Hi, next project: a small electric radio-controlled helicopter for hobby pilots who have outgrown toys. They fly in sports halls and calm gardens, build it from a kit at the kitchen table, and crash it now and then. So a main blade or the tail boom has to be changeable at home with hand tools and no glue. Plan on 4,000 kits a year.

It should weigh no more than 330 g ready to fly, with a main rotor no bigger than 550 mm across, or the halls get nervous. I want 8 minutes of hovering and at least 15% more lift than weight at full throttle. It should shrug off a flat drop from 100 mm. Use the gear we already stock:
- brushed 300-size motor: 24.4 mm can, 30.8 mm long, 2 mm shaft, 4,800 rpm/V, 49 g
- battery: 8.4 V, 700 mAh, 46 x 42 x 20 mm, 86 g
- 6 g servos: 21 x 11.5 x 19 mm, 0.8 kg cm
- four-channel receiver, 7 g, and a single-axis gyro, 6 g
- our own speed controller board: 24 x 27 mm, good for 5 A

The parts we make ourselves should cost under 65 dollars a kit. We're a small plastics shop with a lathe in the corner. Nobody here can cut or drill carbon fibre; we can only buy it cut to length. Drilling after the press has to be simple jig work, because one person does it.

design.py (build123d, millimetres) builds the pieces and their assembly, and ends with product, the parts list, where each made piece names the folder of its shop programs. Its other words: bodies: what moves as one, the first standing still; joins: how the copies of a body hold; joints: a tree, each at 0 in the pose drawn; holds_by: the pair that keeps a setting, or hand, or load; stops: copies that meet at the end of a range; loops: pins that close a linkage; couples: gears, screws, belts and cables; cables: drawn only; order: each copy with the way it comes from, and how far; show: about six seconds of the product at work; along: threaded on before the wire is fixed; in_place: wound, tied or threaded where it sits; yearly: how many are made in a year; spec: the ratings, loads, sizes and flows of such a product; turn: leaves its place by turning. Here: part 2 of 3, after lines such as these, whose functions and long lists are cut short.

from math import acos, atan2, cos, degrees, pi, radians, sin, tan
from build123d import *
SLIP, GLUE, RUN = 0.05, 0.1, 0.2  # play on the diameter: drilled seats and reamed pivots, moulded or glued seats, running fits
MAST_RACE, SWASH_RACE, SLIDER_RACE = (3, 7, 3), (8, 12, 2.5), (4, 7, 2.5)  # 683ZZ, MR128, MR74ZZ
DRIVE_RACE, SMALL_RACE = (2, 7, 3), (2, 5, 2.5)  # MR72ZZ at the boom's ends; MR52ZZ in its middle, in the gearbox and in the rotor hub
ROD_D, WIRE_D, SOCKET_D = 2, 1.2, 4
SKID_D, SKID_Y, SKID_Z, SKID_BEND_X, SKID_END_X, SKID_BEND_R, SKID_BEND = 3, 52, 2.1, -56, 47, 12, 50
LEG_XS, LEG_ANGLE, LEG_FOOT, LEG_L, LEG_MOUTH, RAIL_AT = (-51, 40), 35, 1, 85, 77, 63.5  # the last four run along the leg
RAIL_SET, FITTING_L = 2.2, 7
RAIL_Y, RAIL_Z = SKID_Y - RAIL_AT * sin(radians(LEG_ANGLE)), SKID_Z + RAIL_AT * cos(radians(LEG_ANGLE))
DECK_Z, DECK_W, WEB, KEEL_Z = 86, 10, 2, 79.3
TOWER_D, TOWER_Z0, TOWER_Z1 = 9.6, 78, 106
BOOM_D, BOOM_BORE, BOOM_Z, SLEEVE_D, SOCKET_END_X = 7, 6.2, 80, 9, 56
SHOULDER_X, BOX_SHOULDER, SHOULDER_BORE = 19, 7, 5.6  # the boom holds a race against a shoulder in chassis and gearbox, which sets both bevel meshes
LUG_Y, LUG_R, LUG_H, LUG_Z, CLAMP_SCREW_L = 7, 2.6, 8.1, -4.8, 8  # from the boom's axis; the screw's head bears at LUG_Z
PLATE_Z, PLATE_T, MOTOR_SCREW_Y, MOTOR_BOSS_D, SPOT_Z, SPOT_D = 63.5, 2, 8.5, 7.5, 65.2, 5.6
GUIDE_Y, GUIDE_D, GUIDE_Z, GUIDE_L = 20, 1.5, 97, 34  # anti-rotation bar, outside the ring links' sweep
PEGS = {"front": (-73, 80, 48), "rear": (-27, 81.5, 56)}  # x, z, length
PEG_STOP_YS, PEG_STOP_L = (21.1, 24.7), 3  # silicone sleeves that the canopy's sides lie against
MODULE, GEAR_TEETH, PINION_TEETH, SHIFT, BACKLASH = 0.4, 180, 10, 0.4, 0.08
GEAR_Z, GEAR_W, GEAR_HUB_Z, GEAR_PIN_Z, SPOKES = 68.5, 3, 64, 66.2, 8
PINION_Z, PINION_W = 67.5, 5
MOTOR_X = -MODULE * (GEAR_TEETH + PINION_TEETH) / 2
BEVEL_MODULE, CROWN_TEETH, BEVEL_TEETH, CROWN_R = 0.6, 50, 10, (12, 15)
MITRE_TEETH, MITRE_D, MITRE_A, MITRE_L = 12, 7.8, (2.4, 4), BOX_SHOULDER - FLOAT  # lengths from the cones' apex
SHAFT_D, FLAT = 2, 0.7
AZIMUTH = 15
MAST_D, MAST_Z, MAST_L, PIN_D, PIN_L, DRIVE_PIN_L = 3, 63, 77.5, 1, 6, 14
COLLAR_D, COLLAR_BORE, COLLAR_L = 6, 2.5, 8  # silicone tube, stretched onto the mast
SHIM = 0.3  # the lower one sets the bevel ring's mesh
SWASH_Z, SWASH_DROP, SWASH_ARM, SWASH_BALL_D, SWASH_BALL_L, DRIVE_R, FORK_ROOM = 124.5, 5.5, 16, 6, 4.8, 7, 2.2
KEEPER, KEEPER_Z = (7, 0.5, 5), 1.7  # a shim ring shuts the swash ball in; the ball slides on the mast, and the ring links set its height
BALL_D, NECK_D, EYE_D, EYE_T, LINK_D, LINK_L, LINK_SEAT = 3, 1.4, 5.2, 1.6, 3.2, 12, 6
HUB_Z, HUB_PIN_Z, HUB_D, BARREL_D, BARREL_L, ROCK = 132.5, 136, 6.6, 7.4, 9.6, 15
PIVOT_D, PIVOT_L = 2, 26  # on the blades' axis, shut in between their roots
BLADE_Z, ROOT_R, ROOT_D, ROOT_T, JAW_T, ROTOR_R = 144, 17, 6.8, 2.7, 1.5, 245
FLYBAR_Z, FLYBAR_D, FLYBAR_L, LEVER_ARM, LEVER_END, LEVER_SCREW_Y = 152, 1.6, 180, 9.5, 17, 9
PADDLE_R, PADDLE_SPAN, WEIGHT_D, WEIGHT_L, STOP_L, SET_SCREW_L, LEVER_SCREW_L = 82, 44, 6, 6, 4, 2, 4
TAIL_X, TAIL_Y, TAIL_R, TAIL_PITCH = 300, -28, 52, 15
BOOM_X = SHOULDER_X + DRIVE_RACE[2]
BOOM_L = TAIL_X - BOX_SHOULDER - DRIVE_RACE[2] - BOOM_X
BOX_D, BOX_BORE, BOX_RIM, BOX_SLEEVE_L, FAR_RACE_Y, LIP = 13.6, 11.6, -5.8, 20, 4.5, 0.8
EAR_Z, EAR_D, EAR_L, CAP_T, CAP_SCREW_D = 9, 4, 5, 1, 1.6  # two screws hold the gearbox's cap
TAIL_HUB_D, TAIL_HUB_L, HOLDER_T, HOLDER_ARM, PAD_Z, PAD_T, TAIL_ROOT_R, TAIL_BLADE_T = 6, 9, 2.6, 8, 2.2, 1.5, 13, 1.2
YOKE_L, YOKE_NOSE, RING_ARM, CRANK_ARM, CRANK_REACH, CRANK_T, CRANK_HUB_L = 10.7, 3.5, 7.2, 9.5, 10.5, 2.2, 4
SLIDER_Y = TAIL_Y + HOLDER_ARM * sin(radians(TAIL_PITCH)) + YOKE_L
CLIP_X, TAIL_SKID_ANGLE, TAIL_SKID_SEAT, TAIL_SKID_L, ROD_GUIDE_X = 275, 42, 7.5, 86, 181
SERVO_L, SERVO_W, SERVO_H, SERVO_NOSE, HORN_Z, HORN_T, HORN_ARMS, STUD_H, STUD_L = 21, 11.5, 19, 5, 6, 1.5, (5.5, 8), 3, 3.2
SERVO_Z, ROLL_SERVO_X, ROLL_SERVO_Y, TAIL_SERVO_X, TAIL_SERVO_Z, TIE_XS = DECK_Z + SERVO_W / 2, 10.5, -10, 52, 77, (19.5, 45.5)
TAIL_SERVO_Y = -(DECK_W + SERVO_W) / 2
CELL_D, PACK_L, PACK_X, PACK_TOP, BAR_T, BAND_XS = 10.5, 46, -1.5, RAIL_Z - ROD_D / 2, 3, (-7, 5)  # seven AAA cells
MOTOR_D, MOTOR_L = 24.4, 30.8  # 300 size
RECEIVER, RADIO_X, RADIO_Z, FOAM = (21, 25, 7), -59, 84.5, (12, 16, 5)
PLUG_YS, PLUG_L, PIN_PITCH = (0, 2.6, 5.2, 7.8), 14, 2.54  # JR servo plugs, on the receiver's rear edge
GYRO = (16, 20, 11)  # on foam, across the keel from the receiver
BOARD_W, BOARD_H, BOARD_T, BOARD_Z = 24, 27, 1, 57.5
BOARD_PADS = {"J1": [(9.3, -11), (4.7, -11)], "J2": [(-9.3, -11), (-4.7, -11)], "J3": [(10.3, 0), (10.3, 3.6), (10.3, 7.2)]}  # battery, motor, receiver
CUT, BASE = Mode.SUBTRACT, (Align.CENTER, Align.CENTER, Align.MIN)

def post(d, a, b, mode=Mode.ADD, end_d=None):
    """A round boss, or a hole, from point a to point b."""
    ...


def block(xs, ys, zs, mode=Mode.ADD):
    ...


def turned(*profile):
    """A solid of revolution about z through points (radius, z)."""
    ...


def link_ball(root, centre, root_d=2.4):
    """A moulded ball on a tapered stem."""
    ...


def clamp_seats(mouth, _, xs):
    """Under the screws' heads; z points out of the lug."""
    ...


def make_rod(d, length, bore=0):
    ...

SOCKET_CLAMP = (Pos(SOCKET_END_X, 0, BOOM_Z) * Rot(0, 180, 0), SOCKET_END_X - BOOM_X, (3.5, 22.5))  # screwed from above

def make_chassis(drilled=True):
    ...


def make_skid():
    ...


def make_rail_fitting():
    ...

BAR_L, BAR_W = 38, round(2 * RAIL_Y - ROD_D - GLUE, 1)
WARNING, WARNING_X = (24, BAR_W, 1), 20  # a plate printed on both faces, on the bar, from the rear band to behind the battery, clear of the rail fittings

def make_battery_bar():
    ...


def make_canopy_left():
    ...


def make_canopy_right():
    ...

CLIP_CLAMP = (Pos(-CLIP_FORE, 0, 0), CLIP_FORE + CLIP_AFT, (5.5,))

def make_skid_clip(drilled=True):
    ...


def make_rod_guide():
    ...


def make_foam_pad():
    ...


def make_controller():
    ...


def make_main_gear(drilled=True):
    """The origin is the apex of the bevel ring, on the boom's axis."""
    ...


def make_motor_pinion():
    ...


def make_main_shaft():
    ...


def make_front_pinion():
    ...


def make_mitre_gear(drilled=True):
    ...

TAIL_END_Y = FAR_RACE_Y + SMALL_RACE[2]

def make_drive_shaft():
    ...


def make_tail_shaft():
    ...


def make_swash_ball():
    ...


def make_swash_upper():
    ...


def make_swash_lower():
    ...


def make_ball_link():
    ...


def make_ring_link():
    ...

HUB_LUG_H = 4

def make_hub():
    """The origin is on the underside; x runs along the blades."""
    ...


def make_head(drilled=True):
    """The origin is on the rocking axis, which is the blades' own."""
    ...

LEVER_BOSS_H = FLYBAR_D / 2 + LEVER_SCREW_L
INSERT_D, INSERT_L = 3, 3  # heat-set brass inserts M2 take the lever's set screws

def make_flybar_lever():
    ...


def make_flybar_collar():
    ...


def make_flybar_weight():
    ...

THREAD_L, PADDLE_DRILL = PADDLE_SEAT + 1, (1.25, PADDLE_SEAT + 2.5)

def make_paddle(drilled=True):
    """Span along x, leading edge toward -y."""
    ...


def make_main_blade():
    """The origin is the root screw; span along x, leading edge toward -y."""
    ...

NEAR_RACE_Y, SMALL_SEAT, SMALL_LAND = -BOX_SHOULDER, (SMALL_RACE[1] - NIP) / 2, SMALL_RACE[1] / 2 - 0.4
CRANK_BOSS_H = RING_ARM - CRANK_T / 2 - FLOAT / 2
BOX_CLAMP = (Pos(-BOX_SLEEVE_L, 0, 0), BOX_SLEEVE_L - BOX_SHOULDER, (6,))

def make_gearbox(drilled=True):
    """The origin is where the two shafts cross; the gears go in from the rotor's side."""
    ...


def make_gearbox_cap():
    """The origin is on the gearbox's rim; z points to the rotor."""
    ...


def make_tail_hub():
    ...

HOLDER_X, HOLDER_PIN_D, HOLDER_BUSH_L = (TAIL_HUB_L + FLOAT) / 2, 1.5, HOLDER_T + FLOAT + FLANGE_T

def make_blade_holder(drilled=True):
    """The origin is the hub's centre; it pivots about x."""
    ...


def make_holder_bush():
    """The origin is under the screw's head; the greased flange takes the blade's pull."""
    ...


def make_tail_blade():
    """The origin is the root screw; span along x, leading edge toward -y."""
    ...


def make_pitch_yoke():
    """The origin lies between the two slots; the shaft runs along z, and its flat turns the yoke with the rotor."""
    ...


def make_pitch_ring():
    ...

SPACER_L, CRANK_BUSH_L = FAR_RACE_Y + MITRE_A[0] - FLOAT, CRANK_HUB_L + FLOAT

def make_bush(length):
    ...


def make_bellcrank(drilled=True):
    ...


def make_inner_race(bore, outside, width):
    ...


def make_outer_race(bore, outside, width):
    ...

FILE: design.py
def make_screw(d, length, head_d, head_h, key):
    with BuildPart() as screw:
        post(d, (0, 0, -length), (0, 0, 0))
        if head_h:
            Cylinder(head_d / 2, head_h, align=BASE)
        with BuildSketch(Plane.XY.offset(head_h)):
            RegularPolygon(key / 2, 6, major_radius=False)
        extrude(amount=-0.55 * d, mode=CUT)
    return screw.part


def make_spring_pin():
    with BuildPart() as pin:  # it springs out against its hole
        add(make_rod(PIN_D + 0.06, PIN_L, PIN_D - 0.35))
        block((0, PIN_D), (-0.1, 0.1), (0, PIN_L), CUT)
    return pin.part

def make_insert():
    with BuildPart() as insert:
        post(INSERT_D, (0, 0, -INSERT_L), (0, 0, 0))
        Hole(1, INSERT_L)  # M2
    return insert.part


def make_nut(d, flats, height, insert=0):
    with BuildPart() as nut:
        with BuildSketch():
            RegularPolygon(flats / 2, 6, major_radius=False)
        extrude(amount=height)
        Cylinder(0.45 * flats, height + insert, align=BASE)
        Hole(d / 2, height + insert)
    return nut.part


def make_motor():
    with BuildPart() as motor:
        post(MOTOR_D, (0, 0, -MOTOR_L), (0, 0, 0))
        fillet(motor.edges().filter_by(GeomType.CIRCLE), 1)
        post(MOTOR_BOSS_D, (0, 0, 0), (0, 0, 1.5))
        post(7, (0, 0, -MOTOR_L - 1.5), (0, 0, 0))
        for side in (-1, 1):
            post(2, (0, side * MOTOR_SCREW_Y, 0), (0, side * MOTOR_SCREW_Y, -4), CUT)
            with Locations((0, side * MOTOR_D / 2, -7), (0, side * MOTOR_D / 2, -13)):
                Box(14, 4, 2, mode=CUT)  # cooling slots
            with Locations((0, side * 9, -MOTOR_L - 1.5)):
                Box(2.5, 0.5, 4)  # terminals
        post(SHAFT_D + 0.05, (0, 0, -MOTOR_L), (0, 0, 2), CUT)
    return motor.part


def make_motor_shaft():
    with BuildPart() as shaft:
        post(SHAFT_D, (0, 0, -MOTOR_L), (0, 0, 4))
        post(SHAFT_D + 0.02, (0, 0, 4), (0, 0, 9.5))  # knurled end
    return shaft.part


def make_servo_case():
    """The origin is on the output shaft, in the case's top face."""
    with BuildPart() as case:
        with BuildSketch(), Locations((SERVO_NOSE - SERVO_L / 2, 0)):
            RectangleRounded(SERVO_L, SERVO_W, 0.8)
        extrude(amount=-SERVO_H)
        with BuildSketch(Plane.XY.offset(-4)), Locations((SERVO_NOSE - SERVO_L / 2, 0)):
            RectangleRounded(SERVO_L + 7, SERVO_W - 2, 1)
            with GridLocations(SERVO_L + 3.6, 1, 2, 1):
                Circle(0.8, mode=CUT)
        extrude(amount=1)
        Cylinder(4, 2.5, align=BASE)
        post(3.55, (0, 0, -6), (0, 0, 3), CUT)
    return case.part


def make_servo_horn():
    with BuildPart() as horn:
        post(3.5, (0, 0, -6), (0, 0, 3))
        post(6.4, (0, 0, 2.6), (0, 0, HORN_Z))
        with BuildSketch(Plane.XY.offset(HORN_Z)):
            Polygon((0, -2.4), (10, -1.6), (10, 1.6), (0, 2.4), align=None)
            with Locations((10, 0)):
                Circle(1.6)
            with Locations(*[(arm, 0) for arm in HORN_ARMS]):
                Circle(0.85, mode=CUT)
        extrude(amount=-HORN_T)
        add(turned((1.6, HORN_Z), (1.6, HORN_Z - 0.8), (1.9, HORN_Z - 0.8), (1.9, HORN_Z)), mode=CUT)  # round the centre screw
    return horn.part


def make_ball_stud():
    with BuildPart() as stud:
        with BuildSketch():
            RegularPolygon(1.5, 6, major_radius=False)
        extrude(amount=0.8)
        post(1.6, (0, 0, -STUD_L), (0, 0, 0))  # M1.6
        link_ball((0, 0, 0), (0, 0, STUD_H), 1.6)
    return stud.part


def make_bead():
    with BuildPart() as bead:
        Sphere(BALL_D / 2)
        Box(BALL_D + 1, BALL_D + 1, 2.2, mode=Mode.INTERSECT)
        Hole((GUIDE_D + SLIP) / 2, BALL_D)
    return bead.part


def wrapped(corners, grow):
    """The convex outline through these corners, grown by so much, in the y-z plane."""
    with BuildSketch(Plane.YZ) as outline:
        Polygon(*corners, align=None)
        offset(amount=grow)
    return outline.sketch.face()


def make_battery():
    r, low = CELL_D / 2, -CELL_D / 2 - CELL_D * sin(pi / 3)
    section = wrapped([(-3 * r, -r), (-2 * r, low), (2 * r, low), (3 * r, -r)], r)
    with BuildPart() as pack:
        extrude(section, amount=PACK_L / 2, both=True)
        fillet(pack.edges().group_by(Axis.X)[0] + pack.edges().group_by(Axis.X)[-1], 1.5)
    return pack.part


def make_band():
    r, low = CELL_D / 2, -CELL_D / 2 - CELL_D * sin(pi / 3)
    with BuildSketch(Plane.YZ) as inside:
        with Locations((-3 * r, -r), (-2 * r, low), (2 * r, low), (3 * r, -r)):
            Circle(r)
        with GridLocations(2 * RAIL_Y, 1, 2, 1), Locations((0, ROD_D / 2)):
            Circle(ROD_D / 2)
        Rectangle(BAR_W, BAR_T, align=(Align.CENTER, Align.MIN))
        make_hull()
    return strap(inside.sketch.face(), 4, 0.8)


def strap(inside, width, thick):
    with BuildPart() as loop:
        extrude(Face(inside.outer_wire().offset_2d(thick)), amount=width / 2, both=True)
        extrude(inside, amount=width, both=True, mode=CUT)
    return loop.part


def make_cable_tie(corners, head):
    loop = strap(wrapped(corners, 0.02), 2.5, 0.8)
    with BuildPart() as tie:
        add(loop)
        with Locations((0, *head)):
            Box(4, 4, 4)
    return tie.part


def make_receiver():
    with BuildPart() as receiver:
        Box(*RECEIVER, align=BASE)
        fillet(receiver.edges().filter_by(Axis.Z), 1)
        for x in (-7.5, 5):
            with Locations((x, 0, RECEIVER[2])):
                Box(0.8, RECEIVER[1] - 4, 0.8, mode=CUT)
        for y in PLUG_YS:
            for z in (-PIN_PITCH, 0, PIN_PITCH):
                post(0.7, (0, y, RECEIVER[2] / 2 + z), (RECEIVER[0] / 2 + 6, y, RECEIVER[2] / 2 + z))
    return receiver.part


def make_servo_plug():
    with BuildPart() as plug:
        add(make_box(7.6, 2.5, PLUG_L, 0.3))
        for x in (-PIN_PITCH, 0, PIN_PITCH):
            post(0.68, (x, 0, 0), (x, 0, 6.5), CUT)
    return plug.part


def make_battery_plug():
    with BuildPart() as plug:
        add(make_box(6.5, 5, 11, 0.6))
        block((-2.2, 2.2), (-1.4, 1.4), (0, 6), CUT)
    return plug.part


def make_controller_plug():
    with BuildPart() as plug:
        add(make_box(5.5, 4.5, 9, 0.6))
        block((-2.21, 2.21), (-1.41, 1.41), (-5.5, 0))
    return plug.part


def make_box(length, width, height, radius):
    with BuildPart() as box:
        Box(length, width, height, align=BASE)
        fillet(box.edges().filter_by(Axis.Z), radius)
    return box.part


def make_capacitor():
    with BuildPart() as disc:
        Cylinder(3.5, 3, align=BASE)
        fillet(disc.edges().filter_by(GeomType.CIRCLE), 1)
    return disc.part


# ---------------------------------------------------------------- places
def line(a, b, z_near):
    """The frame at a whose x runs to b and whose z lies nearest z_near."""
    x = (Vector(b) - Vector(a)).normalized()
    return Plane(a, x_dir=x, z_dir=Vector(z_near) - x * x.dot(Vector(z_near))).location


def spot(place, *point):
    return (place * Pos(*point)).position


ALONG_X, TO_VIEWER, AWAY, OVER = Rot(0, 90, 0), Rot(90, 0, 0), Rot(-90, 0, 0), Rot(180, 0, 0)
HALVES = (Rot(0, 0, 180), Rot(0, 0, 0))
ROTOR = Rot(0, 0, AZIMUTH)
SIDES = [Pos(0, side * SKID_Y, SKID_Z) * Rot(side * LEG_ANGLE, 0, 0) for side in (-1, 1)]
ARMS = [ROTOR * half for half in HALVES]
FLYBAR_ENDS = [arm * Pos(0, 0, FLYBAR_Z) * Rot(0, 0, 90) for arm in ARMS]  # x runs outward

# Each gear is turned so that its teeth fall into its mate's gaps
DRIVE_TURN = (AZIMUTH * CROWN_TEETH + 180) / BEVEL_TEETH
OUTPUT_TURN = 90 - DRIVE_TURN - 180 / MITRE_TEETH
DRIVE = Pos(0, 0, BOOM_Z) * Rot(DRIVE_TURN, 0, 0)
BOX = Pos(TAIL_X, 0, BOOM_Z)
CLIP = Pos(CLIP_X, 0, BOOM_Z)
CLAMP_SCREWS = [place * seat for place, clamp in ((Pos(), SOCKET_CLAMP), (BOX, BOX_CLAMP), (CLIP, CLIP_CLAMP)) for seat in clamp_seats(*clamp)]
OUTPUT = BOX * AWAY * Rot(0, 0, OUTPUT_TURN)
PINION = Pos(MOTOR_X, 0, PINION_Z) * Rot(0, 0, 180 / PINION_TEETH - AZIMUTH * GEAR_TEETH / PINION_TEETH)
TAIL = Pos(TAIL_X, TAIL_Y, BOOM_Z) * TO_VIEWER * Rot(0, 0, -90 - OUTPUT_TURN)  # the shaft's flat faces y
HOLDERS = [TAIL * half * Rot(-TAIL_PITCH, 0, 0) for half in HALVES[::-1]]
SLIDER = Pos(TAIL_X, SLIDER_Y, BOOM_Z) * TO_VIEWER
CRANK = Pos(TAIL_X - CRANK_ARM, SLIDER_Y, BOOM_Z - RING_ARM)
DRIVE_RACES = [Pos(x, 0, BOOM_Z) * ALONG_X for x in (SHOULDER_X, BOOM_X + BOOM_L)]
MID_BOOM = Pos(BOOM_X + BOOM_L / 2, 0, BOOM_Z) * ALONG_X  # a third race lifts the drive shaft's whirling speed to 13000 rpm
TAIL_RACES = [MID_BOOM * Pos(0, 0, -SMALL_RACE[2] / 2), BOX * Pos(0, NEAR_RACE_Y, 0) * TO_VIEWER, BOX * Pos(0, FAR_RACE_Y, 0) * AWAY]
BARREL_ENDS = [arm * Pos(BARREL_L / 2, 0, BLADE_Z) * ALONG_X for arm in ARMS]
CRANK_FOOT = CRANK * Pos(0, 0, RING_ARM - CRANK_BOSS_H - CRANK_BUSH_L)
HOLDER_HEADS = [place * Pos(TAIL_HUB_L / 2 + HOLDER_BUSH_L, 0, 0) * ALONG_X for place in HOLDERS]
BEADS = [Vector(0, GUIDE_Y, SWASH_Z), spot(ROTOR, 0, -DRIVE_R, SWASH_Z)]
MAST_RACES = [Pos(0, 0, TOWER_Z0), Pos(0, 0, TOWER_Z1 - MAST_RACE[2])]

# Pitch, roll and tail servo, each with its horn, its ball, and the ball at the other end of its pushrod
SERVOS = [Pos(-SWASH_ARM - HORN_ARMS[1], WEB / 2, SERVO_Z) * TO_VIEWER, Pos(ROLL_SERVO_X, ROLL_SERVO_Y, SERVO_Z) * TO_VIEWER * Rot(0, 0, 180),
          Pos(TAIL_SERVO_X, TAIL_SERVO_Y, TAIL_SERVO_Z) * OVER]
HORNS = [SERVOS[0], SERVOS[1], SERVOS[2] * Rot(0, 0, -90)]

STUDS = [HORNS[0] * Pos(HORN_ARMS[1], 0, HORN_Z - HORN_T) * OVER, HORNS[1] * Pos(HORN_ARMS[1], 0, HORN_Z), HORNS[2] * Pos(HORN_ARMS[0], 0, HORN_Z)]
NEAR_BALLS = [spot(stud, 0, 0, STUD_H) for stud in STUDS]
FAR_BALLS = [Vector(-SWASH_ARM, 0, SWASH_Z - SWASH_DROP), Vector(0, -SWASH_ARM, SWASH_Z - SWASH_DROP), spot(CRANK, 0, CRANK_REACH, 0)]
NEAR_LINKS = [line(a, b, z) for a, b, z in zip(NEAR_BALLS, FAR_BALLS, ((0, 1, 0), (0, 1, 0), (0, 0, 1)))]
FAR_LINKS = [line(b, a, z) for a, b, z in zip(NEAR_BALLS, FAR_BALLS, ((1, 0, 0), (0, 1, 0), (0, 1, 0)))]
CYCLIC_ROD_D, CYCLIC_ROD_L, TAIL_ROD_L, ROD_SLEEVE_AT = 1.6, 12, 225, 14  # the cyclic rods are threaded: their links turn on them to level the swashplate
PUSHRODS = [link * Pos(((b - a).length - length) / 2, 0, 0) * ALONG_X
            for link, a, b, length in zip(NEAR_LINKS, NEAR_BALLS, FAR_BALLS, (CYCLIC_ROD_L, CYCLIC_ROD_L, TAIL_ROD_L))]
ROD_IN_GUIDE = NEAR_BALLS[2] + (FAR_BALLS[2] - NEAR_BALLS[2]) * ((ROD_GUIDE_X - NEAR_BALLS[2].X) / (FAR_BALLS[2].X - NEAR_BALLS[2].X))
RADIO, GYRO_SEAT = (Pos(RADIO_X, 0, RADIO_Z) * side * Pos(0, 0, WEB / 2 + FOAM[2]) for side in (TO_VIEWER, AWAY))
BOARD = Pos(LEG_XS[0] - SOCKET_D / 2, 0, BOARD_Z) * Rot(0, -90, 0) * Rot(0, 0, -90)
PLUG = Pos(-16, -30, 23) * Rot(0, -18, 0)

# Lengths of stock: diameter, length, bore
STOCK = {"leg": (ROD_D, LEG_L), "rail": (ROD_D, LEG_XS[1] - LEG_XS[0] - 2 * RAIL_SET), "tail_skid": (SKID_D, TAIL_SKID_L, SKID_D - 1),
         "guide_bar": (GUIDE_D, GUIDE_L), "front_peg": (ROD_D, PEGS["front"][2]), "rear_peg": (ROD_D, PEGS["rear"][2]),
         "boom": (BOOM_D, BOOM_L, BOOM_BORE), "flybar": (FLYBAR_D, FLYBAR_L), "tail_rod": (WIRE_D, TAIL_ROD_L), "rod_sleeve": (3.5, 8, WIRE_D - 0.2),
         "boom_bush": (BOOM_BORE + 0.2, 4, SMALL_RACE[1] - 0.2),  # silicone tube round the middle race; it goes into the boom with the shaft
         "peg_stop": (4, PEG_STOP_L, ROD_D - 0.4), "shaft_collar": (COLLAR_D, COLLAR_L, COLLAR_BORE)}


def make_stock(name):
    return make_rod(*STOCK[name])


if __name__ == "__main__":
    skid, leg, rail, fitting = make_skid(), make_stock("leg"), make_stock("rail"), make_rail_fitting()
    blade, paddle, ring_link, link = make_main_blade(), make_paddle(), make_ring_link(), make_ball_link()
    collar, weight, mitre, holder, tail_blade = make_flybar_collar(), make_flybar_weight(), make_mitre_gear(), make_blade_holder(), make_tail_blade()
    case, horn, stud, band, pin = make_servo_case(), make_servo_horn(), make_ball_stud(), make_band(), make_spring_pin()
    set_screw, jaw_top = make_screw(2, SET_SCREW_L, 0, 0, 0.9), BLADE_Z + ROOT_T / 2 + JAW_T
    servo_top, socket_low, side = DECK_Z + SERVO_W, BOOM_Z - 5, DECK_W / 2
    roll_tie = make_cable_tie([(ROLL_SERVO_Y, DECK_Z), (-side, socket_low), (side, socket_low), (ROLL_SERVO_Y + SERVO_H, DECK_Z),
                               (ROLL_SERVO_Y + SERVO_H, servo_top), (ROLL_SERVO_Y, servo_top)], (-2, servo_top + 2.1))
    tail_tie = make_cable_tie([(-side - SERVO_W, TAIL_SERVO_Z), (-side, socket_low), (side, socket_low), (side, DECK_Z), (-side, TAIL_SERVO_Z + SERVO_H),
                               (-side - SERVO_W, TAIL_SERVO_Z + SERVO_H)], (-side - SERVO_W - 2.1, TAIL_SERVO_Z + SERVO_H - 4))
    ring_ys = (LEVER_END + STOP_L / 2, PADDLE_R - WEIGHT_L / 2)
    assembly = Compound(children=[
        Pos() * make_chassis(),  # Chassis-1
        *[place * skid for place in SIDES],  # Skid
        *[place * Pos(x, 0, LEG_FOOT) * leg for place in SIDES for x in LEG_XS],  # Leg
        *[place * Pos(x, 0, RAIL_AT) * half * fitting for place in SIDES for x, half in zip(LEG_XS, HALVES[::-1])],  # Rail fitting
        *[place * Pos(LEG_XS[0] + RAIL_SET, 0, RAIL_AT) * ALONG_X * rail for place in SIDES],  # Rail
        Pos(PACK_X, 0, PACK_TOP) * make_battery_bar(),  # Battery bar-1
        Pos(WARNING_X, 0, PACK_TOP + BAR_T) * make_box(*WARNING, 1),  # Warning plate-1
        Pos(PACK_X, 0, PACK_TOP) * make_battery(),  # Battery-1
        *[Pos(x, 0, PACK_TOP) * band for x in BAND_XS],  # Rubber band
        TO_VIEWER * make_canopy_left(),  # Canopy left-1
        AWAY * make_canopy_right(),  # Canopy right-1
        Pos(PEGS["front"][0], -PEGS["front"][2] / 2, PEGS["front"][1]) * AWAY * make_stock("front_peg"),  # Front peg-1
        Pos(PEGS["rear"][0], -PEGS["rear"][2] / 2, PEGS["rear"][1]) * AWAY * make_stock("rear_peg"),  # Rear peg-1
        *[Pos(x, 0, z) * side * Pos(0, 0, y - PEG_STOP_L) * make_stock("peg_stop")
          for (x, z, _), y in zip(PEGS.values(), PEG_STOP_YS) for side in (TO_VIEWER, AWAY)],  # Peg stop
        Pos(0, GUIDE_Y, GUIDE_Z) * make_stock("guide_bar"),  # Guide bar-1
        Pos(BOOM_X, 0, BOOM_Z) * ALONG_X * make_stock("boom"),  # Boom-1
        MID_BOOM * Pos(0, 0, -STOCK["boom_bush"][1] / 2) * make_stock("boom_bush"),  # Boom bush-1
        Pos(ROD_GUIDE_X, 0, BOOM_Z) * Rot(degrees(atan2(ROD_IN_GUIDE.Y, BOOM_Z - ROD_IN_GUIDE.Z)), 0, 0) * make_rod_guide(),  # Rod guide-1
        CLIP * make_skid_clip(),  # Skid clip-1
        CLIP * Rot(0, 90 + TAIL_SKID_ANGLE, 0) * Pos(0, 0, TAIL_SKID_SEAT) * make_stock("tail_skid"),  # Tail skid-1
        *[place * make_screw(2, CLAMP_SCREW_L, 3.8, 2, 1.5) for place in CLAMP_SCREWS],  # Clamp screw
        Pos(MOTOR_X, 0, PLATE_Z) * make_motor(),  # Motor-1
        Pos(MOTOR_X, 0, PLATE_Z) * make_motor_shaft(),  # Motor shaft-1
        PINION * make_motor_pinion(),  # Motor pinion-1
        *[Pos(MOTOR_X, y, SPOT_Z) * make_rod(5, SHIM, 2.2) for y in (-MOTOR_SCREW_Y, MOTOR_SCREW_Y)],  # Motor washer
        *[Pos(MOTOR_X, y, SPOT_Z + SHIM) * make_screw(2, 4, 3.8, 2, 1.5) for y in (-MOTOR_SCREW_Y, MOTOR_SCREW_Y)],  # Motor screw
        *[place * make_outer_race(*MAST_RACE) for place in MAST_RACES],  # Mast outer race
        *[place * make_inner_race(*MAST_RACE) for place in MAST_RACES],  # Mast inner race
        ROTOR * Pos(0, 0, MAST_Z) * make_main_shaft(),  # Main shaft-1
        ROTOR * Pos(0, 0, BOOM_Z) * make_main_gear(),  # Main gear-1
        *[ROTOR * Pos(-PIN_L / 2, 0, z) * ALONG_X * pin for z in (GEAR_PIN_Z, HUB_PIN_Z)],  # Spring pin
        *[Pos(0, 0, z) * make_rod(5, SHIM, MAST_D + SLIP) for z in (TOWER_Z1, TOWER_Z0 - SHIM)],  # Shim
        Pos(0, 0, TOWER_Z1 + SHIM) * make_stock("shaft_collar"),  # Shaft collar-1
        Pos(0, 0, SWASH_Z) * make_swash_ball(),  # Swash ball-1
        ROTOR * Pos(0, 0, SWASH_Z) * make_swash_upper(),  # Swash upper-1
        Pos(0, 0, SWASH_Z + KEEPER_Z) * make_rod(*KEEPER),  # Ball keeper-1
        Pos(0, 0, SWASH_Z - SWASH_DROP) * make_swash_lower(),  # Swash lower-1
        Pos(0, 0, SWASH_Z - SWASH_DROP - SWASH_RACE[2] / 2) * make_inner_race(*SWASH_RACE),  # Swash inner race-1
        Pos(0, 0, SWASH_Z - SWASH_DROP - SWASH_RACE[2] / 2) * make_outer_race(*SWASH_RACE),  # Swash outer race-1
        *[Pos(at) * make_bead() for at in BEADS],  # Guide bead
        ROTOR * Pos(0, 0, HUB_Z) * make_hub(),  # Hub-1
        ROTOR * Pos(0, -DRIVE_R, HUB_Z + HUB_LUG_H - DRIVE_PIN_L) * make_rod(GUIDE_D, DRIVE_PIN_L),  # Drive pin-1
        *[end * OVER * make_outer_race(*SMALL_RACE) for end in BARREL_ENDS],  # Rock outer race
        *[end * OVER * make_inner_race(*SMALL_RACE) for end in BARREL_ENDS],  # Rock inner race
        *[end * make_rod(3, SHIM, PIVOT_D + SLIP) for end in BARREL_ENDS],  # Pivot shim
        ROTOR * Pos(0, 0, BLADE_Z) * make_head(),  # Head-1
        ROTOR * Pos(-PIVOT_L / 2, 0, BLADE_Z) * ALONG_X * make_rod(PIVOT_D, PIVOT_L),  # Pivot pin-1
        *[arm * Pos(ROOT_R, 0, BLADE_Z) * blade for arm in ARMS],  # Main blade
        *[arm * Pos(ROOT_R, 0, jaw_top) * make_screw(2, 10, 3.8, 2, 1.5) for arm in ARMS],  # Blade screw
        *[arm * Pos(ROOT_R, 0, 2 * BLADE_Z - jaw_top) * OVER * make_nut(2, 4, 1.6, 0.6) for arm in ARMS],  # Blade nut
        ROTOR * Pos(0, -FLYBAR_L / 2, FLYBAR_Z) * AWAY * make_stock("flybar"),  # Flybar-1
        ROTOR * Pos(0, 0, FLYBAR_Z) * make_flybar_lever(),  # Flybar lever-1
        *[end * Pos(ring_ys[0], 0, 0) * Rot(0, -90, 0) * collar for end in FLYBAR_ENDS],  # Flybar collar
        *[end * Pos(ring_ys[1], 0, 0) * Rot(0, -90, 0) * weight for end in FLYBAR_ENDS],  # Flybar weight
        *[end * Pos(LEVER_SCREW_Y, 0, LEVER_BOSS_H) * make_insert() for end in FLYBAR_ENDS],  # Lever insert
        *[end * Pos(LEVER_SCREW_Y, 0, LEVER_BOSS_H) * make_screw(2, LEVER_SCREW_L, 0, 0, 0.9) for end in FLYBAR_ENDS],  # Lever screw
        *[end * Pos(r, 0, FLYBAR_D / 2 + SET_SCREW_L) * set_screw for r in ring_ys for end in FLYBAR_ENDS],  # Set screw
        *[end * Pos(PADDLE_R, 0, 0) * paddle for end in FLYBAR_ENDS],  # Paddle
        *[arm * Pos(LEVER_ARM, 0, SWASH_Z) * Rot(0, -90, 0) * ring_link for arm in ARMS],  # Ring link
        *[place * case for place in SERVOS],  # Servo
        *[place * horn for place in HORNS],  # Servo horn
        *[place * stud for place in STUDS],  # Ball stud
        *[place * Pos(0, 0, -HORN_T) * OVER * make_nut(1.6, 3.2, 1.3) for place in STUDS],  # Stud nut
        *[place * link for place in NEAR_LINKS + FAR_LINKS],  # Ball link
        *[place * make_rod(CYCLIC_ROD_D, CYCLIC_ROD_L) for place in PUSHRODS[:2]],  # Cyclic rod
        PUSHRODS[2] * make_stock("tail_rod"),  # Tail rod-1
        PUSHRODS[2] * Pos(0, 0, ROD_SLEEVE_AT) * make_stock("rod_sleeve"),  # Rod sleeve-1
        Pos(TIE_XS[0], 0, 0) * roll_tie,  # Roll servo tie-1
        Pos(TIE_XS[1], 0, 0) * tail_tie,  # Tail servo tie-1
        *[place * make_outer_race(*DRIVE_RACE) for place in DRIVE_RACES],  # Drive outer race
        *[place * make_inner_race(*DRIVE_RACE) for place in DRIVE_RACES],  # Drive inner race
        *[place * make_outer_race(*SMALL_RACE) for place in TAIL_RACES],  # Tail outer race
        *[place * make_inner_race(*SMALL_RACE) for place in TAIL_RACES],  # Tail inner race
        DRIVE * Pos(CROWN_R[0], 0, 0) * make_drive_shaft(),  # Drive shaft-1
        DRIVE * Rot(0, -90, 0) * make_front_pinion(),  # Front pinion-1
        DRIVE * Pos(TAIL_X, 0, 0) * ALONG_X * Rot(0, 0, 180) * mitre,  # Mitre gear-1
        OUTPUT * mitre,  # Mitre gear-2
        BOX * make_gearbox(),  # Gearbox-1
        BOX * Pos(0, BOX_RIM, 0) * TO_VIEWER * make_gearbox_cap(),  # Gearbox cap-1
        *[BOX * Pos(0, BOX_RIM - CAP_T, z) * TO_VIEWER * make_screw(CAP_SCREW_D, CAP_T + EAR_L, 3, 1.6, 1.5) for z in (-EAR_Z, EAR_Z)],  # Cap screw
        OUTPUT * Pos(0, 0, TAIL_END_Y) * ALONG_X * make_tail_shaft(),  # Tail shaft-1
        OUTPUT * Pos(0, 0, -MITRE_A[0]) * make_bush(SPACER_L),  # Spacer-1
        TAIL * Rot(0, -90, 0) * make_tail_hub(),  # Tail hub-1
        TAIL * Pos(0, FLAT + SET_SCREW_L, 0) * AWAY * make_screw(2, SET_SCREW_L, 0, 0, 0.9),  # Hub screw-1
        *[place * holder for place in HOLDERS],  # Blade holder
        *[place * OVER * make_holder_bush() for place in HOLDER_HEADS],  # Holder bush
        *[place * make_screw(2, 6, 3.8, 2, 1.5) for place in HOLDER_HEADS],  # Holder screw
        *[place * Pos(TAIL_ROOT_R, 0, PAD_Z - TAIL_BLADE_T / 2) * tail_blade for place in HOLDERS],  # Tail blade
        *[place * Pos(TAIL_ROOT_R, 0, PAD_Z + PAD_T) * make_screw(1.6, 6, 3, 1.6, 1.5) for place in HOLDERS],  # Tail blade screw
        *[place * Pos(TAIL_ROOT_R, 0, PAD_Z - TAIL_BLADE_T) * OVER * make_nut(1.6, 3.2, 1.3, 0.5) for place in HOLDERS],  # Tail blade nut
        TAIL * Pos(0, 0, TAIL_Y + YOKE_L - SLIDER_Y) * make_pitch_yoke(),  # Pitch yoke-1
        SLIDER * make_pitch_ring(),  # Pitch ring-1
        SLIDER * Pos(0, 0, -SLIDER_RACE[2] / 2) * make_inner_race(*SLIDER_RACE),  # Slider inner race-1
        SLIDER * Pos(0, 0, -SLIDER_RACE[2] / 2) * make_outer_race(*SLIDER_RACE),  # Slider outer race-1
        CRANK * make_bellcrank(),  # Bellcrank-1
        CRANK_FOOT * make_bush(CRANK_BUSH_L),  # Crank bush-1
        CRANK_FOOT * OVER * make_screw(2, 10, 3.8, 2, 1.5),  # Bellcrank screw-1
        *[place * Pos(0, 0, -FOAM[2]) * make_foam_pad() for place in (RADIO, GYRO_SEAT)],  # Foam pad
        RADIO * make_receiver(),  # Receiver-1
        RADIO * Pos(0.5, -2, RECEIVER[2]) * make_box(7.5, 18, 3, 1.5),  # Crystal-1
        RADIO * Pos(-7.5, 1, RECEIVER[2]) * make_capacitor(),  # Capacitor-1
        *[RADIO * Pos(RECEIVER[0] / 2, y, RECEIVER[2] / 2) * ALONG_X * make_servo_plug() for y in PLUG_YS],  # Servo plug
        GYRO_SEAT * make_box(*GYRO, 1.5),  # Gyro-1

        BOARD * make_controller(),  # Controller-1
        PLUG * ALONG_X * make_battery_plug(),  # Battery plug-1
        PLUG * Rot(0, -90, 0) * make_controller_plug(),  # Controller plug-1
    ])


# ---------------------------------------------------------------- product
def copies(name, *numbers):
    return [f"{name}-{n}" for n in numbers]


def made(material, finish, *names, **more):
    return {name: {"folder": name.lower().replace(" ", "_"), "material": material, "finish": finish, **more} for name in names}


def bought(what, finish, material, *names, **more):
    return {name: {"bought": what, "finish": finish, "material": material, **more} for name in names}

def carbon(name, **more):
    """Carbon rod or tube, bought cut to length."""
    d, length, bore = (*STOCK[name.lower().replace(" ", "_")], 0)[:3]
    what = f"tube {d} x {bore}" if bore else f"rod {d}"
    return bought(f"carbon fibre {what}, {length:g} long", BLACK, "carbon fibre", name, grams=round(0.00155 * pi / 4 * (d * d - bore * bore) * length, 2), **more)


def thread(male, pitch, start, end):
    return {"male": male, "d": 1.6, "pitch": pitch, "from": start, "to": end}


def joined(how, first, *others):
    return [[other, first, how] for other in others]


def put(names, way, travel, **more):
    return {"put": [names] if isinstance(names, str) else names, "from": list(way), "travel": travel, **more}


def group(name, *steps):
    return {"group": name, "steps": list(steps)}


def way(place, *direction):
    return spot(place, *direction) - place.position


def race(name, n):
    return [f"{name} outer race-{n}", f"{name} inner race-{n}"]


def wire(d, colour, *points):
    """points: (place, heading)"""
    return {"d": d, "finish": f"{colour} plastic", "through": [["frame", Vector(at), Vector(heading)] for at, heading in points]}


def lead(d, colours, starts, ends, *points):
    """Cores that lie side by side, each from its own terminal to its own terminal."""
    return [wire(d, colour, start, *[(Vector(at) + Vector(0.5, 0.7, 0.5) * d * (k - 1), heading) for at, heading in points], end)
            for k, (colour, start, end) in enumerate(zip(colours, starts, ends))]


def row(at, step, heading, count=3):
    return [(Vector(at) + Vector(step) * (k - (count - 1) / 2), heading) for k in range(count)]


def pads(name, z, heading):
    return [(spot(BOARD, x, y, z), heading) for x, y in BOARD_PADS[name]]


def plug_pins(n):
    return row(spot(RADIO, RECEIVER[0] / 2 + PLUG_L, PLUG_YS[n], RECEIVER[2] / 2), (0, PIN_PITCH, 0), FORE)


UP, DOWN, FORE, AFT, NEAR, FAR = (0, 0, 1), (0, 0, -1), (-1, 0, 0), (1, 0, 0), (0, -1, 0), (0, 1, 0)
SPAN, CHORD = way(ROTOR, 1, 0, 0), way(ROTOR, 0, 1, 0)
NYLON, ALUMINIUM, BLACK, STAINLESS = "PA6-GF30", "aluminium 6061-T6", "#1b1b1d plastic", "stainless steel 304"
RODS = ("pitch rod", "roll rod", "tail rod")
HORN_NAMES = ("pitch horn", "roll horn", "tail horn")
POWER, SIGNAL = ("#b8200f", "black"), ("black", "#b8200f", "#d2601c")
PLUG_FORE, GYRO_TOP, GYRO_BACK = way(PLUG, *FORE), spot(GYRO_SEAT, 3, -GYRO[1] / 2, GYRO[2] / 2), spot(GYRO_SEAT, GYRO[0] / 2, 1, GYRO[2] / 2)
OVER_REAR_PEG = (PEGS["rear"][0], -7, PEGS["rear"][1] + ROD_D / 2 + 0.5)  # the peg and the roll servo's tie keep the aerial off the bevel ring
HORN_RANGES = ([-16, 16], [-16, 16], [-24, 24])  # the transmitter's end points: swashplate 8 degrees each way, tail pitch 0 to 31

product = {
    "name": "Micro electric RC helicopter",
    "yearly": 4000,
    "pieces": {
        **made(NYLON, BLACK, "Chassis", "Skid", "Rail fitting", "Skid clip", "Swash upper", "Swash lower", "Hub", "Head", "Flybar lever",
               "Gearbox", "Gearbox cap", "Blade holder", "Pitch ring", "Bellcrank"),
        **made(NYLON, BLACK, "Rod guide", flexible=True),
        **made(ALUMINIUM, "black", "Front peg", "Rear peg"),  # anodised
        **made(NYLON, "#2e2a2a plastic", "Main blade"),
        **made("PA6", BLACK, "Ball link", "Ring link", flexible=True),
        **made("PA6", "#4a4648 plastic", "Paddle", threads=[thread(False, 0.35, [0, 0, 0], [THREAD_L, 0, 0])]),
        **made("PA6", "white plastic", "Tail blade"),
        **made("PA6", BLACK, "Front pinion", "Mitre gear", "Pitch yoke"),
        **made("acetal (POM)", BLACK, "Main gear"),
        **made("PETG", "clear", "Canopy left", "Canopy right", flexible=True),
        **made("hardened shaft steel", "steel", "Main shaft", "Guide bar"),
        **made(STAINLESS, "stainless steel", "Tail shaft"),
        **made("stainless spring steel 301", "stainless steel", "Flybar",
               threads=[thread(True, 0.35, [0, 0, z], [0, 0, z + THREAD_L]) for z in (0, FLYBAR_L - THREAD_L)]),
        **made("brass C360", "brass", "Motor pinion", "Swash ball", "Flybar weight", "Crank bush", "Holder bush"),
        **made(ALUMINIUM, "aluminium", "Drive shaft", "Flybar collar", "Tail hub", "Spacer"),
        **made("silicone", "#27508f plastic", "Shaft collar"),
        **made("silicone", BLACK, "Peg stop", "Boom bush"),
        **made("silicone", "white plastic", "Rod sleeve"),
        **made("spruce", "spruce", "Battery bar"),
        **made("foam", "#27382c plastic", "Foam pad"),
        **made("FR4", "green", "Controller"),
        **carbon("Leg"), **carbon("Rail"), **carbon("Boom"), **carbon("Tail skid"), **carbon("Tail rod", flexible=True),
        **bought(f"threaded rod M1.6 x {CYCLIC_ROD_L}", "steel", "steel", "Cyclic rod", threads=[thread(True, -0.35, [0, 0, 0], [0, 0, CYCLIC_ROD_L])]),
        **bought("brushed motor, 300 size, 8.4 V 35 W, 4800 rpm/V", "zinc steel", "steel", "Motor", grams=49,
                 threads=[{"male": False, "d": 2, "pitch": 0.4, "from": [0, y, 0], "to": [0, y, -4]} for y in (-MOTOR_SCREW_Y, MOTOR_SCREW_Y)]),
        **bought("brushed motor, 300 size, 8.4 V 35 W, 4800 rpm/V", "steel", "steel", "Motor shaft"),
        **bought("micro servo 5 V, 6 g, 0.8 kg cm, with horn", "#232326 plastic", "ABS", "Servo", grams=5.6),
        **bought("micro servo 5 V, 6 g, 0.8 kg cm, with horn", "white plastic", "PA6", "Servo horn", grams=0.4),
        **bought("ball bearing 683ZZ, 3 x 7 x 3", "steel", "steel", "Mast outer race", "Mast inner race"),
        **bought("ball bearing MR72ZZ, 2 x 7 x 3", "steel", "steel", "Drive outer race", "Drive inner race"),
        **bought("ball bearing MR52ZZ, 2 x 5 x 2.5", "steel", "steel", "Tail outer race", "Tail inner race", "Rock outer race", "Rock inner race"),
        **bought("ball bearing MR128, 8 x 12 x 2.5", "steel", "steel", "Swash outer race", "Swash inner race"),
        **bought("ball bearing MR74ZZ, 4 x 7 x 2.5", "steel", "steel", "Slider outer race", "Slider inner race"),
        **bought("link ball 3 mm with an M1.6 stud", "steel", "steel", "Ball stud", threads=[thread(True, 0.35, [0, 0, 0], [0, 0, -STUD_L])]),
        **bought("link ball 3 mm, bored for a 1.5 mm pin", "steel", "steel", "Guide bead"),
        **bought("slotted spring pin ISO 8752, 1 x 6", "blackened steel", "spring steel", "Spring pin"),
        **bought("shim ring 3 x 5 x 0.3", "steel", "steel", "Shim"),
        **bought("shim ring 2 x 3 x 0.3", "steel", "steel", "Pivot shim"),
        **bought("shim ring 5 x 7 x 0.5", "steel", "steel", "Ball keeper"),
        **bought("NiMH battery, 7 AAA cells, 8.4 V 700 mAh", "#123f40 plastic", "PVC", "Battery", grams=86),
        **bought("rubber strip 4 x 0.8", "#c9a57c plastic", "rubber", "Rubber band"),
        **bought(f"printed warning plate, PVC, {BAR_W} x {WARNING[0]} x {WARNING[2]}", "#f2c21a plastic", "PVC", "Warning plate", grams=1),
        **bought("cable tie 2.5 x 100, black", BLACK, "PA6", "Roll servo tie"),
        **bought("cable tie 2.5 x 100, white", "white plastic", "PA6", "Tail servo tie"),
        **bought("four-channel micro receiver 5 V", "#4d6b34 plastic", "FR4", "Receiver", grams=6),
        **bought("four-channel micro receiver 5 V", "#8a7460 paint", "steel", "Crystal", grams=0.8),
        **bought("four-channel micro receiver 5 V", "#e08a1c plastic", "epoxy", "Capacitor", grams=0.3),
        **bought("servo plug, 3 pins at 2.54 mm", BLACK, "PA6", "Servo plug", grams=0.3),
        **bought("piezo rate gyro 5 V", "#232326 plastic", "ABS", "Gyro", grams=6),
        **bought("two-pole battery plug 7 A", "#e0200f plastic", "PA6", "Battery plug", grams=0.4),
        **bought("two-pole battery socket 7 A", "#e0200f plastic", "PA6", "Controller plug", grams=0.4),
        # Threads in metal that have no nylon insert are set with thread-locker, which is no join here; the hub screw has a nylon patch instead
        **{name: {"bought": size, "finish": finish} for name, size, finish in (
            ("Motor screw", "ISO4762 M2x4", "blackened steel"), ("Blade screw", "ISO4762 M2x10", "blackened steel"), ("Blade nut", "ISO10511 M2", "steel"),
            ("Set screw", "ISO4026 M2x2", "blackened steel"), ("Hub screw", "ISO4026 M2x2", "blackened steel"), ("Lever screw", "ISO4026 M2x4", "blackened steel"), ("Holder screw", "ISO4762 M2x6", "blackened steel"),
            ("Tail blade screw", "ISO4762 M1.6x6", "blackened steel"), ("Tail blade nut", "ISO10511 M1.6", "steel"), ("Stud nut", "ISO4032 M1.6", "steel"),
            ("Bellcrank screw", "ISO4762 M2x10", "blackened steel"), ("Drive pin", f"ISO2338 {GUIDE_D}x{DRIVE_PIN_L}", "steel"),
            ("Pivot pin", f"ISO2338 {PIVOT_D}x{PIVOT_L}", "steel"), ("Motor washer", "ISO7089 M2", "steel"), ("Lever insert", f"INSERT M2x{INSERT_L}", "brass"),
            ("Clamp screw", f"ISO4762 M2x{CLAMP_SCREW_L}", "blackened steel"), ("Cap screw", f"ISO4762 M{CAP_SCREW_D}x{CAP_T + EAR_L}", "blackened steel"))},
    },
    "bodies": {
        "frame": ["Chassis-1"],
        "motor": ["Motor shaft-1", "Motor pinion-1"],
        "rotor": ["Main shaft-1", "Main gear-1", *copies("Shim", 1, 2), "Shaft collar-1", "Hub-1", "Drive pin-1", *copies("Spring pin", 1, 2),
                  *copies("Mast inner race", 1, 2), *copies("Rock outer race", 1, 2)],
        "head": ["Head-1", "Pivot pin-1", *[c for name in ("Rock inner race", "Pivot shim", "Blade screw", "Blade nut") for c in copies(name, 1, 2)]],
        **{f"{name.lower()} {n}": [f"{name}-{n}"] for name in ("Main blade", "Tail blade") for n in (1, 2)},
        "flybar": ["Flybar-1", "Flybar lever-1", *copies("Set screw", 1, 2, 3, 4),
                   *[c for name in ("Lever insert", "Lever screw", "Flybar collar", "Flybar weight", "Paddle") for c in copies(name, 1, 2)]],
        "swash ball": ["Swash ball-1"],
        "swash upper": ["Swash upper-1", "Ball keeper-1", "Swash inner race-1"],
        "swash lower": ["Swash lower-1", "Swash outer race-1"],
        "guide bead": ["Guide bead-1"], "drive bead": ["Guide bead-2"],
        **{f"ring link {n}": [f"Ring link-{n}"] for n in (1, 2)},
        **{name: [f"Servo horn-{n}", f"Ball stud-{n}", f"Stud nut-{n}"] for n, name in enumerate(HORN_NAMES, 1)},
        **{RODS[n - 1]: [f"Cyclic rod-{n}", *copies("Ball link", n, n + 3)] for n in (1, 2)},
        "tail rod": ["Tail rod-1", "Rod sleeve-1", *copies("Ball link", 3, 6)],
        "drive shaft": ["Drive shaft-1", "Front pinion-1", "Mitre gear-1", *copies("Drive inner race", 1, 2), "Tail inner race-1"],
        "tail rotor": ["Tail shaft-1", "Mitre gear-2", "Spacer-1", "Tail hub-1", "Hub screw-1", *copies("Holder bush", 1, 2), *copies("Holder screw", 1, 2),
                       *copies("Tail inner race", 2, 3)],
        **{f"holder {n}": [f"{name}-{n}" for name in ("Blade holder", "Tail blade screw", "Tail blade nut")] for n in (1, 2)},
        "yoke": ["Pitch yoke-1", "Slider inner race-1"],
        "pitch ring": ["Pitch ring-1", "Slider outer race-1"],
        "bellcrank": ["Bellcrank-1"],
    },
    "joins": [
        *joined("glue", "Chassis-1", *copies("Leg", 1, 2, 3, 4), "Guide bar-1", "Front peg-1", "Rear peg-1", *copies("Servo", 1, 2, 3),
                *copies("Foam pad", 1, 2), "Controller-1"),
        *[j for n in range(4) for j in (*joined("glue", f"Leg-{n + 1}", f"Skid-{n // 2 + 1}", f"Rail fitting-{n + 1}"),
                                        [f"Rail-{n // 2 + 1}", f"Rail fitting-{n + 1}", "glue"])],
        *joined("glue", "Battery bar-1", *copies("Rail", 1, 2)),
        ["Warning plate-1", "Battery bar-1", "glue"],
        *[j for band in copies("Rubber band", 1, 2) for j in joined("tie", band, "Battery-1", "Battery bar-1", *copies("Rail", 1, 2))],
        *joined("tie", "Roll servo tie-1", "Servo-2", "Chassis-1"), *joined("tie", "Tail servo tie-1", "Servo-3", "Chassis-1"),
        ["Canopy left-1", "Canopy right-1", "glue"],
        *joined("press", "Front peg-1", *copies("Peg stop", 1, 2)), *joined("press", "Rear peg-1", *copies("Peg stop", 3, 4)),
        # The drive shaft's end races lie dry between the boom's ends and the shoulders; the clamp screws are tightened to 0.03 N m
        *joined("clamp", "Boom-1", "Chassis-1", "Rod guide-1", "Skid clip-1", "Gearbox-1"), *joined("press", "Boom bush-1", "Boom-1", "Tail outer race-1"),
        ["Tail skid-1", "Skid clip-1", "glue"],
        *joined("glue", "Chassis-1", *copies("Mast outer race", 1, 2)), *joined("glue", "Hub-1", *copies("Rock outer race", 1, 2)),
        ["Tail outer race-3", "Gearbox-1", "press"], ["Tail outer race-2", "Gearbox cap-1", "press"],
        ["Motor pinion-1", "Motor shaft-1", "press"],
        *joined("press", "Main shaft-1", "Shaft collar-1", *copies("Spring pin", 1, 2)),
        ["Spring pin-1", "Main gear-1", "press"], ["Spring pin-2", "Hub-1", "press"],
        *joined("press", "Flybar lever-1", *copies("Lever insert", 1, 2)),  # pressed in hot
        ["Ball keeper-1", "Swash upper-1", "glue"], ["Drive pin-1", "Hub-1", "glue"],
        ["Swash inner race-1", "Swash upper-1", "glue"], ["Swash outer race-1", "Swash lower-1", "glue"],
        ["Slider inner race-1", "Pitch yoke-1", "glue"], ["Slider outer race-1", "Pitch ring-1", "glue"],
        *joined("glue", "Tail rod-1", *copies("Ball link", 3, 6)), ["Rod sleeve-1", "Tail rod-1", "press"],
        *joined("press", "Drive shaft-1", "Front pinion-1", "Mitre gear-1"), ["Mitre gear-2", "Tail shaft-1", "press"],
        ["Spacer-1", "Tail shaft-1", "glue"],  # with medium thread-locker: it keeps the tail shaft in, and presses off when the gear is changed
        # The inner rings are only a push fit on their ground shafts
        *joined("press", "Main shaft-1", *copies("Mast inner race", 1, 2)), *joined("press", "Pivot pin-1", *copies("Rock inner race", 1, 2)),
        *joined("press", "Drive shaft-1", *copies("Drive inner race", 1, 2), "Tail inner race-1"), *joined("press", "Tail shaft-1", *copies("Tail inner race", 2, 3)),
        ["Receiver-1", "Foam pad-1", "glue"], ["Gyro-1", "Foam pad-2", "glue"],
        # Plugs hold by their sprung contacts and pull off by hand; the battery's pair hangs on its leads
        *joined("press", "Receiver-1", *copies("Servo plug", 1, 2, 3, 4)), ["Battery plug-1", "Controller plug-1", "press"],
    ],
    "joints": [
        {"name": "motor", "type": "hinge", "on": "frame", "moves": "motor", "at": [MOTOR_X, 0, PLATE_Z], "axis": UP},
        {"name": "rotor", "type": "hinge", "on": "frame", "moves": "rotor", "at": [0, 0, TOWER_Z1], "axis": DOWN},
        {"name": "rock", "type": "hinge", "on": "rotor", "moves": "head", "at": [0, 0, BLADE_Z], "axis": SPAN, "range": [-ROCK, ROCK], "holds_by": "load"},
        *[{"name": f"main blade {n}", "type": "hinge", "on": "head", "moves": f"main blade {n}", "at": spot(arm, ROOT_R, 0, BLADE_Z), "axis": UP,
           "range": [-103, 103], "holds_by": [f"Main blade-{n}", "Head-1"]} for n, arm in enumerate(ARMS, 1)],
        # The flybar's and the tail blades' pitch, and the bellcrank, have no range of their own: the servos set it through the loops
        {"name": "paddle pitch", "type": "hinge", "on": "head", "moves": "flybar", "at": [0, 0, FLYBAR_Z], "axis": CHORD},
        {"name": "swash ball", "type": "slide", "on": "rotor", "moves": "swash ball", "at": [0, 0, SWASH_Z], "axis": UP, "range": [-0.2, 0]},  # as the head rocks
        # With both servos at their ends the plate tilts 12 degrees across the corner
        {"name": "swash", "type": "ball", "on": "swash ball", "moves": "swash upper", "at": [0, 0, SWASH_Z], "axis": UP,
         "range": {"tilt": [-8, 8], "lean": [-8, 8], "turn": [-1, 1]}},
        {"name": "swash race", "type": "hinge", "on": "swash upper", "moves": "swash lower", "at": [0, 0, SWASH_Z - SWASH_DROP], "axis": UP},
        *[{"name": name, "type": "slide", "on": on, "moves": name, "at": at, "axis": UP, "range": [-travel, travel]}
          for name, on, at, travel in zip(("guide bead", "drive bead"), ("frame", "rotor"), BEADS, (2.8, 0.95))],
        *[{"name": f"ring link {n}", "type": "ball", "on": "swash upper", "moves": f"ring link {n}", "at": spot(arm, LEVER_ARM, 0, SWASH_Z), "axis": UP}
          for n, arm in enumerate(ARMS, 1)],
        *[{"name": name, "type": "hinge", "on": "frame", "moves": name, "at": place.position, "axis": way(place, *UP), "range": span,
           "holds_by": [f"Servo-{n}", f"Servo horn-{n}"]} for n, name, place, span in zip((1, 2, 3), HORN_NAMES, HORNS, HORN_RANGES)],
        *[{"name": name, "type": "ball", "on": horn, "moves": name, "at": place.position, "axis": way(place, *AFT)}
          for name, horn, place in zip(RODS, HORN_NAMES, NEAR_LINKS)],
        {"name": "drive shaft", "type": "hinge", "on": "frame", "moves": "drive shaft", "at": [BOOM_X, 0, BOOM_Z], "axis": FORE},
        {"name": "tail rotor", "type": "hinge", "on": "frame", "moves": "tail rotor", "at": BOX.position, "axis": FAR},
        *[{"name": f"tail pitch {n}", "type": "hinge", "on": "tail rotor", "moves": f"holder {n}", "at": spot(place, HOLDER_X, 0, 0), "axis": way(place, *FORE)}
          for n, place in enumerate(HOLDERS, 1)],
        *[{"name": f"tail blade {n}", "type": "hinge", "on": f"holder {n}", "moves": f"tail blade {n}", "at": spot(place, TAIL_ROOT_R, 0, PAD_Z),
           "axis": way(place, *UP), "range": [-72, 72], "holds_by": [f"Tail blade-{n}", f"Blade holder-{n}"]} for n, place in enumerate(HOLDERS, 1)],
        {"name": "slider", "type": "slide", "on": "tail rotor", "moves": "yoke", "at": SLIDER.position, "axis": FAR, "range": [-2.1, 2.1]},
        {"name": "slider race", "type": "hinge", "on": "yoke", "moves": "pitch ring", "at": SLIDER.position, "axis": NEAR},
        {"name": "bellcrank", "type": "hinge", "on": "frame", "moves": "bellcrank", "at": CRANK.position, "axis": UP},
    ],
    "stops": [{"joint": "rock", "at": end, "between": ["Head-1", "Hub-1"]} for end in (-ROCK, ROCK)],
    "loops": [
        *[{"between": [rod, other], "type": "ball", "at": at} for rod, other, at in zip(RODS, ("swash lower", "swash lower", "bellcrank"), FAR_BALLS)],
        {"between": ["swash lower", "guide bead"], "type": "slot", "at": BEADS[0], "axis": UP, "along": FAR},
        {"between": ["swash upper", "drive bead"], "type": "slot", "at": BEADS[1], "axis": UP, "along": CHORD},
        *[{"between": [f"ring link {n}", "flybar"], "type": "ball", "at": spot(arm, LEVER_ARM, 0, FLYBAR_Z)} for n, arm in enumerate(ARMS, 1)],
        {"between": ["bellcrank", "pitch ring"], "type": "slot", "at": spot(CRANK, CRANK_ARM, 0, 0), "axis": AFT, "along": UP},
        *[{"between": ["yoke", f"holder {n}"], "type": "slot", "at": spot(place, 0, HOLDER_ARM, 0), "axis": way(place, *AFT), "along": way(TAIL, *FAR)}
          for n, place in enumerate(HOLDERS, 1)],
    ],
    "couples": [
        {"follows": "rotor", "drive": "motor", "ratio": PINION_TEETH / GEAR_TEETH, "between": ["Main gear-1", "Motor pinion-1"]},
        {"follows": "drive shaft", "drive": "rotor", "ratio": CROWN_TEETH / BEVEL_TEETH, "between": ["Front pinion-1", "Main gear-1"]},
        {"follows": "tail rotor", "drive": "drive shaft", "ratio": 1, "between": ["Mitre gear-2", "Mitre gear-1"]},
    ],
